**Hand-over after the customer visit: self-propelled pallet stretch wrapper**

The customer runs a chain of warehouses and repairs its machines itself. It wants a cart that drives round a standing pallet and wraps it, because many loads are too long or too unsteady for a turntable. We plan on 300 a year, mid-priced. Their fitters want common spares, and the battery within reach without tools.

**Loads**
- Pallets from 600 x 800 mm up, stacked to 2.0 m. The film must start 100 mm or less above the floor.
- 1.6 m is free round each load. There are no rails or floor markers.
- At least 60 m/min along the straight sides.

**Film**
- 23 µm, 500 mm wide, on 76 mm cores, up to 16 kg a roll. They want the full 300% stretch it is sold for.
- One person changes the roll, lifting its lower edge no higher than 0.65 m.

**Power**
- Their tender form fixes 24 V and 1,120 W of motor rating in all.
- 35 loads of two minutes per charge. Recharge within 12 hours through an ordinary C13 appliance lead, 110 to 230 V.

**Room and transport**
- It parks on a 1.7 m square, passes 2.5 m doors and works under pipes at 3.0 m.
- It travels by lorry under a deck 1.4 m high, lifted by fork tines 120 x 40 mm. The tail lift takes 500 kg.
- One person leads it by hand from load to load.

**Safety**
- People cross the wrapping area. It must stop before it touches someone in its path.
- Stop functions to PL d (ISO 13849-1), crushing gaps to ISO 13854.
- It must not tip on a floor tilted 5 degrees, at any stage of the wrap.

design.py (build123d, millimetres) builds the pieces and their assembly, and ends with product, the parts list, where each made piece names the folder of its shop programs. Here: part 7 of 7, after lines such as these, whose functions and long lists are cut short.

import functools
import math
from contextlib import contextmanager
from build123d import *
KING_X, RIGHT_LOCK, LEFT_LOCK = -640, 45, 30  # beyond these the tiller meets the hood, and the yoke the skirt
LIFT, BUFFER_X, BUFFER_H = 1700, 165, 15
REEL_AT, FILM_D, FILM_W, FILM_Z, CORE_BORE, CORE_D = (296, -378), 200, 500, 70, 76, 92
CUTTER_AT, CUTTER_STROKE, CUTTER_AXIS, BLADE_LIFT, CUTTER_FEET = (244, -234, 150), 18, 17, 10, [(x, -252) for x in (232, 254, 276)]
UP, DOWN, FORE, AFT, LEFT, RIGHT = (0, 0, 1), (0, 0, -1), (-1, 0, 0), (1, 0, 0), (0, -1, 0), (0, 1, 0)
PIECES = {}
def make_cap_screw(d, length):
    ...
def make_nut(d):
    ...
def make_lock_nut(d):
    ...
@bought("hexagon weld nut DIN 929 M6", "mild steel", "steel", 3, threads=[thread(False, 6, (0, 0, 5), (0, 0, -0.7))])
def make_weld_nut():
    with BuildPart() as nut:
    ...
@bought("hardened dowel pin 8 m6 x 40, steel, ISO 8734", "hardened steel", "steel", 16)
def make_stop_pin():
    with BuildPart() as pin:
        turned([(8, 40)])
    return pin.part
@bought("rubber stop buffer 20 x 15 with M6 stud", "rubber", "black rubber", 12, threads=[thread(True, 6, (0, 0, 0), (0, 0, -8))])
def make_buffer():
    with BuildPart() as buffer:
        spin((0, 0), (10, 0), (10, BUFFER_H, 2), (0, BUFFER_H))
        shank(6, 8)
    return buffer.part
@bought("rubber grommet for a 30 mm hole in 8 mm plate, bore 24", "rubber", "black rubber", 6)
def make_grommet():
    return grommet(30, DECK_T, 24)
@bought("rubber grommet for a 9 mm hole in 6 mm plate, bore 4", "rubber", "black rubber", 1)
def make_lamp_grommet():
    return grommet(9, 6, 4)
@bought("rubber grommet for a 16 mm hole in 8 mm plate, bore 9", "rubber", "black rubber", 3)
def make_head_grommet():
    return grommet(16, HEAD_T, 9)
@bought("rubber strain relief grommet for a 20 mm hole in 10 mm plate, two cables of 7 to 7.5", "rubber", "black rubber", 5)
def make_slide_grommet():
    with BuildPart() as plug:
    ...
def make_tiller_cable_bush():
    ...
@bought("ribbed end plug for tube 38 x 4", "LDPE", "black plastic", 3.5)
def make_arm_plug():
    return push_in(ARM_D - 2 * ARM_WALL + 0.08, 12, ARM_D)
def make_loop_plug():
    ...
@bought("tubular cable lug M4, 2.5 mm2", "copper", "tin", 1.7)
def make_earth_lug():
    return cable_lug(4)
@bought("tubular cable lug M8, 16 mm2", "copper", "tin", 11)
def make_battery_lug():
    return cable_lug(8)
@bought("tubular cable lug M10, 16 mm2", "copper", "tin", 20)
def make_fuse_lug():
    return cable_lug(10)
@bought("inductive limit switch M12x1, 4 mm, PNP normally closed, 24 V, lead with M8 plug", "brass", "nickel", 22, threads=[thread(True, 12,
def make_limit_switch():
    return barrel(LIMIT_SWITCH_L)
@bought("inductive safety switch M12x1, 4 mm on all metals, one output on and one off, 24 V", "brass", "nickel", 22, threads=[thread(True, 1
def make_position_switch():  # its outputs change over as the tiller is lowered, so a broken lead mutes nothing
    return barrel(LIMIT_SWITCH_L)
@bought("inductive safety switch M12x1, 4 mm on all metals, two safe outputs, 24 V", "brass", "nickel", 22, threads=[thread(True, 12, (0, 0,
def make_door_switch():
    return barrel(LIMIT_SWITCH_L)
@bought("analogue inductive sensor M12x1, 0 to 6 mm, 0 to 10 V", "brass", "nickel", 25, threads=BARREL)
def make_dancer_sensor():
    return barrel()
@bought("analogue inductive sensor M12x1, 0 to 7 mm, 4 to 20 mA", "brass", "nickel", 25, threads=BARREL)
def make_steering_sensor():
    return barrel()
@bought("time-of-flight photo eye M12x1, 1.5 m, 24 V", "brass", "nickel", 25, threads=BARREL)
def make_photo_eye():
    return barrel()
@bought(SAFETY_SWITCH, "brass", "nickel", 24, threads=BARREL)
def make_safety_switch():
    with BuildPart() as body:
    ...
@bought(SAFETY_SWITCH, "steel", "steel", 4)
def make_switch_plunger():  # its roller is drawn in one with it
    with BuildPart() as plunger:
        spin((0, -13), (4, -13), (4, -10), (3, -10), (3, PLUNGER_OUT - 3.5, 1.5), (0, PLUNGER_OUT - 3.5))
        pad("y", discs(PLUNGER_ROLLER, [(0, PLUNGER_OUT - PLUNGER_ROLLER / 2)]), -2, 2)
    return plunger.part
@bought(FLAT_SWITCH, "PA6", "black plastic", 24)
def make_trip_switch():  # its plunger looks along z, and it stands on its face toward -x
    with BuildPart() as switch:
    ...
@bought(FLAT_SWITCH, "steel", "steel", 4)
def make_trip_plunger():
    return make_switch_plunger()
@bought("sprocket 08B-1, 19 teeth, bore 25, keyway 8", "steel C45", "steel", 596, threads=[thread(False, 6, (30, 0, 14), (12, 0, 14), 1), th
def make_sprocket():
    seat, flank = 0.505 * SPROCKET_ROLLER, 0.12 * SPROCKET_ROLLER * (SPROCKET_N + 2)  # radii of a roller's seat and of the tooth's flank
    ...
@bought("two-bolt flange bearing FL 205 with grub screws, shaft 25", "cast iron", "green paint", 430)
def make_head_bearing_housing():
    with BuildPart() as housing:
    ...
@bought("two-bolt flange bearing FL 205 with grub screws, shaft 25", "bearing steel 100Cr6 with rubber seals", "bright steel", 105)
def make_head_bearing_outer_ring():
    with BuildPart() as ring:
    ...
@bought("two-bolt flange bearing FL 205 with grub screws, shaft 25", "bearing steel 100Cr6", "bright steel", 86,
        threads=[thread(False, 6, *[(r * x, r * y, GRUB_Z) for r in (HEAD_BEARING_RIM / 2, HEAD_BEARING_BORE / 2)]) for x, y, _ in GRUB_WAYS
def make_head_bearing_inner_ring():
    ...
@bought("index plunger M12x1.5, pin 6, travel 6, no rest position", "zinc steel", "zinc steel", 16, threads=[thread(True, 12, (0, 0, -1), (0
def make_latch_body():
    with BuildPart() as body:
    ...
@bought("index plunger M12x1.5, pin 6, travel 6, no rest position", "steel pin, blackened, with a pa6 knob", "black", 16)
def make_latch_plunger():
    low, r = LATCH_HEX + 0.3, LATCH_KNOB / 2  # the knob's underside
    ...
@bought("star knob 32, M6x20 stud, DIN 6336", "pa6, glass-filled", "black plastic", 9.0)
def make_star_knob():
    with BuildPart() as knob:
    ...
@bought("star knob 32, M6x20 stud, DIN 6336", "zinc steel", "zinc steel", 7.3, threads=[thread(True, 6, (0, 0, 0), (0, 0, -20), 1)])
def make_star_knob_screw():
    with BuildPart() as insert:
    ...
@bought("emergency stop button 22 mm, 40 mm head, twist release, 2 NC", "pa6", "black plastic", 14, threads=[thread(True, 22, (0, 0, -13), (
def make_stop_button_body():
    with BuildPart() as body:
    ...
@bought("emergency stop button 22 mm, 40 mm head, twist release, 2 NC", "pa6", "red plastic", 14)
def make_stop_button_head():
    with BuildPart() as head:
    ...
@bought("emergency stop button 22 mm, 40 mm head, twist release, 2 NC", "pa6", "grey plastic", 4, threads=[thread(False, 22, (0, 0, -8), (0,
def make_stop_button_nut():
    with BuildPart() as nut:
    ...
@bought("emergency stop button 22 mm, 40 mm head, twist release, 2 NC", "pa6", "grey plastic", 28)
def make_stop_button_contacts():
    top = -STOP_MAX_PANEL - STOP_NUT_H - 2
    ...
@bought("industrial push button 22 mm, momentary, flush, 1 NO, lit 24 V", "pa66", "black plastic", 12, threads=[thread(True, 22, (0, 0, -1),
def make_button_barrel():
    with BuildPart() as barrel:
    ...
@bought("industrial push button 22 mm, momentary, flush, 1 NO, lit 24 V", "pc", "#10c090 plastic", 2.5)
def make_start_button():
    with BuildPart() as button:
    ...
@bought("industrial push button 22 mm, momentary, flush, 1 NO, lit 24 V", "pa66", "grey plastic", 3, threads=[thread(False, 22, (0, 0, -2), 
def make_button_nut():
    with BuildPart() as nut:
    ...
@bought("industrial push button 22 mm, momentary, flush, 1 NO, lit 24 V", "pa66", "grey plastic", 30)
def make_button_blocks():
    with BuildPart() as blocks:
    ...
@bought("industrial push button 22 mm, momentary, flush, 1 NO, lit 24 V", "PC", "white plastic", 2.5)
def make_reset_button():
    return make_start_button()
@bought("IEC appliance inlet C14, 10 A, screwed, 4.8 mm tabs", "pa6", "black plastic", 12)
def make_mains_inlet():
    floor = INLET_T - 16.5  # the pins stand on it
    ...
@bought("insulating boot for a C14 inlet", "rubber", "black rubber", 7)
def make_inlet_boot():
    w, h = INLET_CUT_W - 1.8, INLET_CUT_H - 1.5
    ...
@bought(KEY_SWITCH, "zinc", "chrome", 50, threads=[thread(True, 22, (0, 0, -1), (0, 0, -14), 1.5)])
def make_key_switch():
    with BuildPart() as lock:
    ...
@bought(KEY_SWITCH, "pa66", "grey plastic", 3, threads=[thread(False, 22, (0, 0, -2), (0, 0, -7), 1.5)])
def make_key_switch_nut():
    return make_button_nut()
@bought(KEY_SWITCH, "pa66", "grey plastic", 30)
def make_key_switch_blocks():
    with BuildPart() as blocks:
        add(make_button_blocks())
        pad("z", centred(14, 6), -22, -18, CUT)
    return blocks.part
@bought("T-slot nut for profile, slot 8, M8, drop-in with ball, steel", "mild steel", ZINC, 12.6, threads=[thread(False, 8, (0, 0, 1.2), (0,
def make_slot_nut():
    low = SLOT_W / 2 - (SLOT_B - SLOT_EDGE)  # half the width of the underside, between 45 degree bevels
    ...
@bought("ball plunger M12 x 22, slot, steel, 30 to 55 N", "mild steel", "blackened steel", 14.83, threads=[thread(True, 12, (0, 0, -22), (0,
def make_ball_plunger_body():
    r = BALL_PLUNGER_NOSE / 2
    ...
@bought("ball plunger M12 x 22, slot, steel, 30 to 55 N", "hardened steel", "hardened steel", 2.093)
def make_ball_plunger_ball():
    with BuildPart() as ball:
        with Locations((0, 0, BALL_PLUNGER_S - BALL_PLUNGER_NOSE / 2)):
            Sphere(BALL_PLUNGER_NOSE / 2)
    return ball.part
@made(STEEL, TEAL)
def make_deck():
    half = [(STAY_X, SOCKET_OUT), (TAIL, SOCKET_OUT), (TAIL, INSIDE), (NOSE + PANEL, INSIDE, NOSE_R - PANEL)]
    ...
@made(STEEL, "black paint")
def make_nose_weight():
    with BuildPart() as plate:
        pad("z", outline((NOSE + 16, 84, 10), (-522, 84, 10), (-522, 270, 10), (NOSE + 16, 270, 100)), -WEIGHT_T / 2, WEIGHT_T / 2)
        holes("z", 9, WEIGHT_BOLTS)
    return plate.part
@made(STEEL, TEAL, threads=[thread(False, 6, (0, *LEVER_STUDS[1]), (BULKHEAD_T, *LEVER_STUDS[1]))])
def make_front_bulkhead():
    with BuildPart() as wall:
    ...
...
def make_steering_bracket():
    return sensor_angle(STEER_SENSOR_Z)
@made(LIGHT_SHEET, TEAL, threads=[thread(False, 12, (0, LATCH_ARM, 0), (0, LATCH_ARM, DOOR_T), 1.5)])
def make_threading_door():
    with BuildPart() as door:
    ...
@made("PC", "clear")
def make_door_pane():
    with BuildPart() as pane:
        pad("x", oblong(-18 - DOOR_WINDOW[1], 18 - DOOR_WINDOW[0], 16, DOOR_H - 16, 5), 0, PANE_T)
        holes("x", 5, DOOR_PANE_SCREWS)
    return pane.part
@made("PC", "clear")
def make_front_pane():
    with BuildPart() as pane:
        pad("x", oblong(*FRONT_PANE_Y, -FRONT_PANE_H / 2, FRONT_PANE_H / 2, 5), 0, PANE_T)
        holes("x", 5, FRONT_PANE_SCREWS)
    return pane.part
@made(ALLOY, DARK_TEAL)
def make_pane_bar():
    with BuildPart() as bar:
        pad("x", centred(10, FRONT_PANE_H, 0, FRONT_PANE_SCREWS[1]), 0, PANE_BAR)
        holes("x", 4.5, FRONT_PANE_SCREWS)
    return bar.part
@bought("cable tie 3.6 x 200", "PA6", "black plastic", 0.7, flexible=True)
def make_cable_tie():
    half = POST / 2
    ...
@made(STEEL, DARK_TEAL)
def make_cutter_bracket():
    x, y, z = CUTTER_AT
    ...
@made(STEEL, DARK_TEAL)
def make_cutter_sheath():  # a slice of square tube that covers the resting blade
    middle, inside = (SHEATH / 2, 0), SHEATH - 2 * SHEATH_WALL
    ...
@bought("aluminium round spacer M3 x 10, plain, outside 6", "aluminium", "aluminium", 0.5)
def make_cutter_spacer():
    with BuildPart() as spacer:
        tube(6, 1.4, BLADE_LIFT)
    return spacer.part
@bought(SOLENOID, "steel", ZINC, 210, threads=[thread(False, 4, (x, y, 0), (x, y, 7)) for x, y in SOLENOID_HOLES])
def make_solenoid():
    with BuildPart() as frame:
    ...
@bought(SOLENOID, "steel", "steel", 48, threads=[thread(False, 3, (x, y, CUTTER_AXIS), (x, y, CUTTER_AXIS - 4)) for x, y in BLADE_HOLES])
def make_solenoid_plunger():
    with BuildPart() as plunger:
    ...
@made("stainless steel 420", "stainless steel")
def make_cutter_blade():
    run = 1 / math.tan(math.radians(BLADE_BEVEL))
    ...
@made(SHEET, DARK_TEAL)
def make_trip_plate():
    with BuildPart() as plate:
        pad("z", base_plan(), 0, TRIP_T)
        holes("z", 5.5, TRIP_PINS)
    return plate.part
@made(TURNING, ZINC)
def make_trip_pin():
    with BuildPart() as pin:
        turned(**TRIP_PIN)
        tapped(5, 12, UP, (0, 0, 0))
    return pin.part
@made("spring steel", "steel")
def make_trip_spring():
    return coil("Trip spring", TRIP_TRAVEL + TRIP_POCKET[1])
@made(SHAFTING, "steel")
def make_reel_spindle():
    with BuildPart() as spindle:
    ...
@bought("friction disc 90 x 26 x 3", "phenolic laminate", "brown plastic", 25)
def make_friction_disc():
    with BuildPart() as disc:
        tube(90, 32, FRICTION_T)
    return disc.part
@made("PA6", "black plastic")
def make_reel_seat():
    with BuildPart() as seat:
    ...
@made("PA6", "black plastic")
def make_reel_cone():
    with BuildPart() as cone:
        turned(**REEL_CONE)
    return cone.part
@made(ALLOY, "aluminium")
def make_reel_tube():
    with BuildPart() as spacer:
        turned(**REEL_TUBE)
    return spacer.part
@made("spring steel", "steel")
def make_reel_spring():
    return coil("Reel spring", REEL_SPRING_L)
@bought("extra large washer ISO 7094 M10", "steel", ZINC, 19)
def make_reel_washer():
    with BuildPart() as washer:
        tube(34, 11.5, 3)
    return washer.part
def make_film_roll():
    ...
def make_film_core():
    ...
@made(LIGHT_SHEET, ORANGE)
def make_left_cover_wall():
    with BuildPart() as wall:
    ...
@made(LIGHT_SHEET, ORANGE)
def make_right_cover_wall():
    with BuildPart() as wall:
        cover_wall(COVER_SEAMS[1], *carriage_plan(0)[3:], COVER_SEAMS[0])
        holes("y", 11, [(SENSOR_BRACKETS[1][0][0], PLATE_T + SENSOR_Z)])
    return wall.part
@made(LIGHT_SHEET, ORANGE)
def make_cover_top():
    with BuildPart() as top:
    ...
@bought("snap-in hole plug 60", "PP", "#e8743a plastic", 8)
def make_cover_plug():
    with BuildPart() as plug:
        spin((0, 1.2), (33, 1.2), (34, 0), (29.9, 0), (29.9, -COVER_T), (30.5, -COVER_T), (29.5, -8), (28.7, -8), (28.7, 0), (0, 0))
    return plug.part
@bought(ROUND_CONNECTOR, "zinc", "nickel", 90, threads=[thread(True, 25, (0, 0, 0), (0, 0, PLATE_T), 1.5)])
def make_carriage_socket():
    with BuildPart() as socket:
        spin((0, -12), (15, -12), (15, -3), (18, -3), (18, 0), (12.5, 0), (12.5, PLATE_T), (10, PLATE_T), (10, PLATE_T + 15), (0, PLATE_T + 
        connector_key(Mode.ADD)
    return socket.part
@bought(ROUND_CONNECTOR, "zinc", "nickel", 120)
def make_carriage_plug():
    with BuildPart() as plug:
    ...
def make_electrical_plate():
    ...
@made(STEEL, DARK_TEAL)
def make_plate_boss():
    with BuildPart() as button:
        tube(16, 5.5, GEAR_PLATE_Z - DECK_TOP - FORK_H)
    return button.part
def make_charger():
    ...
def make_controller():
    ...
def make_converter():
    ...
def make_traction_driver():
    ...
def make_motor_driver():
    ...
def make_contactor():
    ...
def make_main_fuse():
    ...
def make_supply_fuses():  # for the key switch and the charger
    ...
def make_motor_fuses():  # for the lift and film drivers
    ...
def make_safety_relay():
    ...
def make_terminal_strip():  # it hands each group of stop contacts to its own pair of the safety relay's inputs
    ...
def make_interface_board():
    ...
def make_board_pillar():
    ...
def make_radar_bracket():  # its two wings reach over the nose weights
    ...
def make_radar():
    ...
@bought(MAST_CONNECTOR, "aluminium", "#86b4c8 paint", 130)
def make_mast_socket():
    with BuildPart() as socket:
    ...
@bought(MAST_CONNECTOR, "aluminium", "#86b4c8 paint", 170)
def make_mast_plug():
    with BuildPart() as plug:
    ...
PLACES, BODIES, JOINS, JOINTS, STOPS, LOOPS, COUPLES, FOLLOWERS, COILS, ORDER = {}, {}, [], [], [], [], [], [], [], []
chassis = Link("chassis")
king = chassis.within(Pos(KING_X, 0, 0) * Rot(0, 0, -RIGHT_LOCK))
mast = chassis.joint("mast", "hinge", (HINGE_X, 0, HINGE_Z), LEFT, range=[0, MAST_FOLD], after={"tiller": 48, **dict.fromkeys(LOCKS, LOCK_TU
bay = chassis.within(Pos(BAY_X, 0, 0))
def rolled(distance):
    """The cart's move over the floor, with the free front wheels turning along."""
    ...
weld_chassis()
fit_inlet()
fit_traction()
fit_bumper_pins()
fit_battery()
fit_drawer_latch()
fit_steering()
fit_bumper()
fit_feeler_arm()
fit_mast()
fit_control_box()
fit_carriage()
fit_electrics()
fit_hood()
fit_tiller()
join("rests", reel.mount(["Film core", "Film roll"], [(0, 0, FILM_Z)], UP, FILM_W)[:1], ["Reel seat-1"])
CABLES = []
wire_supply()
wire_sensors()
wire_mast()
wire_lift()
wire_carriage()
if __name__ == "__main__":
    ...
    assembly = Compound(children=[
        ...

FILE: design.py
        *[place * make_radar_bracket() for place in PLACES["Radar bracket"]],  # Radar bracket
        *[place * make_lock_nut(8) for place in PLACES["Lock nut M8"]],  # Lock nut M8
        *[place * make_radar() for place in PLACES["Radar"]],  # Radar
        *[place * make_electrical_plate() for place in PLACES["Electrical plate"]],  # Electrical plate
        *[place * make_cap_screw(5, 10) for place in PLACES["Cap screw M5x10"]],  # Cap screw M5x10
        *[place * make_charger() for place in PLACES["Charger"]],  # Charger
        *[place * make_controller() for place in PLACES["Controller"]],  # Controller
        *[place * make_converter() for place in PLACES["Converter"]],  # Converter
        *[place * make_traction_driver() for place in PLACES["Traction driver"]],  # Traction driver
        *[place * make_motor_driver() for place in PLACES["Motor driver"]],  # Motor driver
        *[place * make_contactor() for place in PLACES["Contactor"]],  # Contactor
        *[place * make_main_fuse() for place in PLACES["Main fuse"]],  # Main fuse
        *[place * make_supply_fuses() for place in PLACES["Supply fuses"]],  # Supply fuses
        *[place * make_motor_fuses() for place in PLACES["Motor fuses"]],  # Motor fuses
        *[place * make_safety_relay() for place in PLACES["Safety relay"]],  # Safety relay
        *[place * make_terminal_strip() for place in PLACES["Terminal strip"]],  # Terminal strip
        *[place * make_board_pillar() for place in PLACES["Board pillar"]],  # Board pillar
        *[place * make_interface_board() for place in PLACES["Interface board"]],  # Interface board
        *[place * make_cap_screw(3, 6) for place in PLACES["Cap screw M3x6"]],  # Cap screw M3x6
        *[place * make_hood() for place in PLACES["Hood"]],  # Hood
        *[place * make_hood_pull() for place in PLACES["Hood pull"]],  # Hood pull
        *[place * make_tiller_tube() for place in PLACES["Tiller tube"]],  # Tiller tube
        *[place * make_tiller_saddle() for place in PLACES["Tiller saddle"]],  # Tiller saddle
        *[place * make_tiller_cheek() for place in PLACES["Tiller cheek"]],  # Tiller cheek
        *[place * make_tiller_cover() for place in PLACES["Tiller cover"]],  # Tiller cover
        *[place * make_tiller_sleeve() for place in PLACES["Tiller sleeve"]],  # Tiller sleeve
        *[place * make_tiller_loop() for place in PLACES["Tiller loop"]],  # Tiller loop
        *[place * make_loop_plug() for place in PLACES["Loop plug"]],  # Loop plug
        *[place * make_tiller_cable_bush() for place in PLACES["Tiller cable bush"]],  # Tiller cable bush
        *[place * make_cap_screw(6, 55) for place in PLACES["Cap screw M6x55"]],  # Cap screw M6x55
        *[place * make_switch_head() for place in PLACES["Switch head"]],  # Switch head
        *[place * make_tiller_button() for place in PLACES["Tiller button"]],  # Tiller button
        *[place * make_cap_screw(4, 45) for place in PLACES["Cap screw M4x45"]],  # Cap screw M4x45
        *[place * make_nut(4) for place in PLACES["Nut M4"]],  # Nut M4
        *[place * make_grip() for place in PLACES["Grip"]],  # Grip
        *[place * make_tiller_pin() for place in PLACES["Tiller pin"]],  # Tiller pin
        *[place * make_tiller_damper() for place in PLACES["Tiller damper"]],  # Tiller damper
        *[place * make_tiller_damper_rod() for place in PLACES["Tiller damper rod"]],  # Tiller damper rod
        *[place * make_tiller_spring() for place in PLACES["Tiller spring"]],  # Tiller spring
        *[place * make_film_core() for place in PLACES["Film core"]],  # Film core
        *[place * make_film_roll() for place in PLACES["Film roll"]],  # Film roll
    ])

    product = {
        "name": "Self-propelled pallet stretch wrapper",
        "yearly": 300,
        "pieces": PIECES,
        "bodies": BODIES,
        "joins": JOINS,
        "joints": JOINTS,
        "stops": STOPS,
        "loops": LOOPS,
        "couples": COUPLES,
        "followers": FOLLOWERS,
        "springs": COILS,
        "rolls": {"along": FORE, "wheels": [["left wheel", "Rear tyre-1"], ["right wheel", "Rear tyre-2"]]},

        "drives": [
            # 22 N m (500 W at 220 rpm; 60 N m for a short time); 100 m/min is 955 degrees a second.
            # Beyond 10 degrees of steering the PLC keeps to 60 m/min, and the safety relay caps it at 62: 1.7 m/s2 sideways at full lock, under 60% of what would tip the cart with the carriage up.
            # It speeds up at 0.5 m/s2, reverses only slowly and with the carriage down, and starts a wrap only between straight and 25 degrees right, where the feeler leads.
            # One motor turns both wheels through the differential; each is listed with its half
            {"joint": "left wheel", "by": ["Transaxle-1", "Half shaft-1"], "rated": 11, "peak": 30, "speed": 955, "brake": True},
            {"joint": "right wheel", "by": ["Transaxle-1", "Half shaft-2"], "rated": 11, "peak": 30, "speed": 955, "brake": True},
            # 1.08 N m x 100 x 0.4 at the sprockets' pitch radius; 6.5 m/min upward. The safety relay holds lowering to 54 mm/s, so that it stops within the trip plate's stroke, 0.1 s after a switch opens.
            {"joint": "lift", "by": ["Lift gearbox-1", "Lift output-1"], "rated": 1100, "peak": 1800, "speed": 108, "brake": True},
            # 8 N m x 80 / 22, against the 25 that 23 um film asks; the fast roller then gives 73 m of film a minute, and the cart wraps no faster.
            {"joint": "slow roller", "by": ["Film motor-1", "Film motor shaft-1"], "rated": 29, "peak": 58, "speed": 495},
            {"joint": "cutter", "by": ["Solenoid-1", "Solenoid plunger-1"], "rated": 8, "peak": 25, "speed": 400},
        ],
        "tools": [{"on": "Reel seat-1", "at": [*REEL_AT, FILM_Z + FILM_W / 2], "payload_kg": 16}],
        "carries": [{"on": ["Reel seat-1"], "newtons": 160}],
        # Rails: 24 V from two 12 V 100 Ah blocks, through a 125 A fuse on their pole, the drawer's plug and a 100 A fuse; switched 24 V behind two 100 A contactors in series;
        #   control 24 V 4 A through a 7.5 A fuse, the key switch and the converter; safe 24 V from that through the safety relay;
        #   110 to 230 V 4 A from the inlet to the charger, which gives 24 V 15 A through a 20 A fuse. The mast and its control box carry 24 V only.
        # Wires: 16 mm2 from the battery, 6 mm2 to the traction motor and both fuse blocks, 4 mm2 to the lift and film drivers (25 A and 20 A fuses),
        #   2.5 mm2 to their motors and the charger, 1.5 mm2 to the key switch.
        # Traction motor (48 A peak), its brake and Hall sensors: traction driver, by the cable through the deck.
        # Lift motor (30 A peak), its brake and Hall sensors: Motor driver-2, by the right plug, conduit and duct. Both limit switches: PLC, the same way.
        # Film motor (24 A peak) and Hall sensors: Motor driver-1, by the right plug and the energy chain's two leads (3 x 2.5 and 18 x 0.25 mm2, ETFE), which also serve
        #, the cutter (interface board, on the safe rail) and the door and trip switches (terminal strip).
        # Touch panel: PLC, by the left plug, conduit and duct. Lamp: interface board, and stop, start and reset buttons: terminal strip, the same way.
        # Tiller buttons and tiller switch: safety relay, through the tiller and the hollow kingpin. Both radars, the steering sensor and each driver's enable input
        #   and Hall signals: safety relay, by a lead each. The PLC reads them all from the relay.
        # Stop circuit: stop button, charger's inhibit, door switch, bumper switches, trip switches and each radar have their own two channels at the safety relay.
        #   When one opens, the relay drops both contactors and the safe rail, and the brakes close. It stays off until reset is pressed and both mirror contacts have closed.
        # Three moves run only while their buttons are held. The relay then enables that one driver, and drops out at a wrong speed or direction:
        #   leading: tiller down and one of its buttons mute the radars, for 35 m/min at most;
        #   freeing the trip plate: reset and start together pass over trip switches, bumper and radars, and raise the carriage at 1.5 m/min;
        #   freeing the bumper, once the trip plate is free: the same two pass over bumper and radars, and back the cart at 6 m/min, by 300 at most.
        #   Nothing passes over the stop button, the door switch or the charger's inhibit.
        # Stopping: the brake's 1000 N slows 390 kg at 2.56 m/s2, after 0.1 s for the radar and 0.1 s for relay and brake. Fields count from the radars' faces:
        #   100 m/min: 333 + 543 to stop, 538 to the feeler's front and 170 to spare make the long field 1600; it covers body and feeler, and fits a 1300 lane at the corners;
        #   62 m/min, whenever the steering is past 10 degrees: 207 + 209, 404 to the feeler's front and 170 to spare make the short field 990;
        #   35 m/min, with the radars muted: the tiller's button stops the cart when it is let go; the bumper, whose way the lowered tiller shortens, only backs it up.
        "cables": CABLES,
        "order": ORDER,  # screws without a lock nut, and the mast's two limit switches, are set with thread locker
        "show": [
            {"move": {"steering": RIGHT_LOCK}, "seconds": 0.7},
            {"move": {"tiller": 40, **rolled(250)}, "seconds": 1},
            {"move": {"tiller": 0}, "seconds": 0.6},
            {"move": {**rolled(900), "lift": LIFT, "slow roller": -540, "reel": 190, "dancer": 15, "feeler wheel": -260}, "seconds": 3, "steady": True},
            {"move": {**rolled(1400), "lift": 0, "slow roller": -960, "reel": 335, "feeler wheel": -460, "steering": 25}, "seconds": 2.5, "steady": True},
            {"move": {"cutter": CUTTER_STROKE, "dancer": 0}, "seconds": 0.4},
        ],
        "spec": {"size": [1482, None, None], "grams": 374000 + 12000, "volts": 24, "watts": 1120},
    }
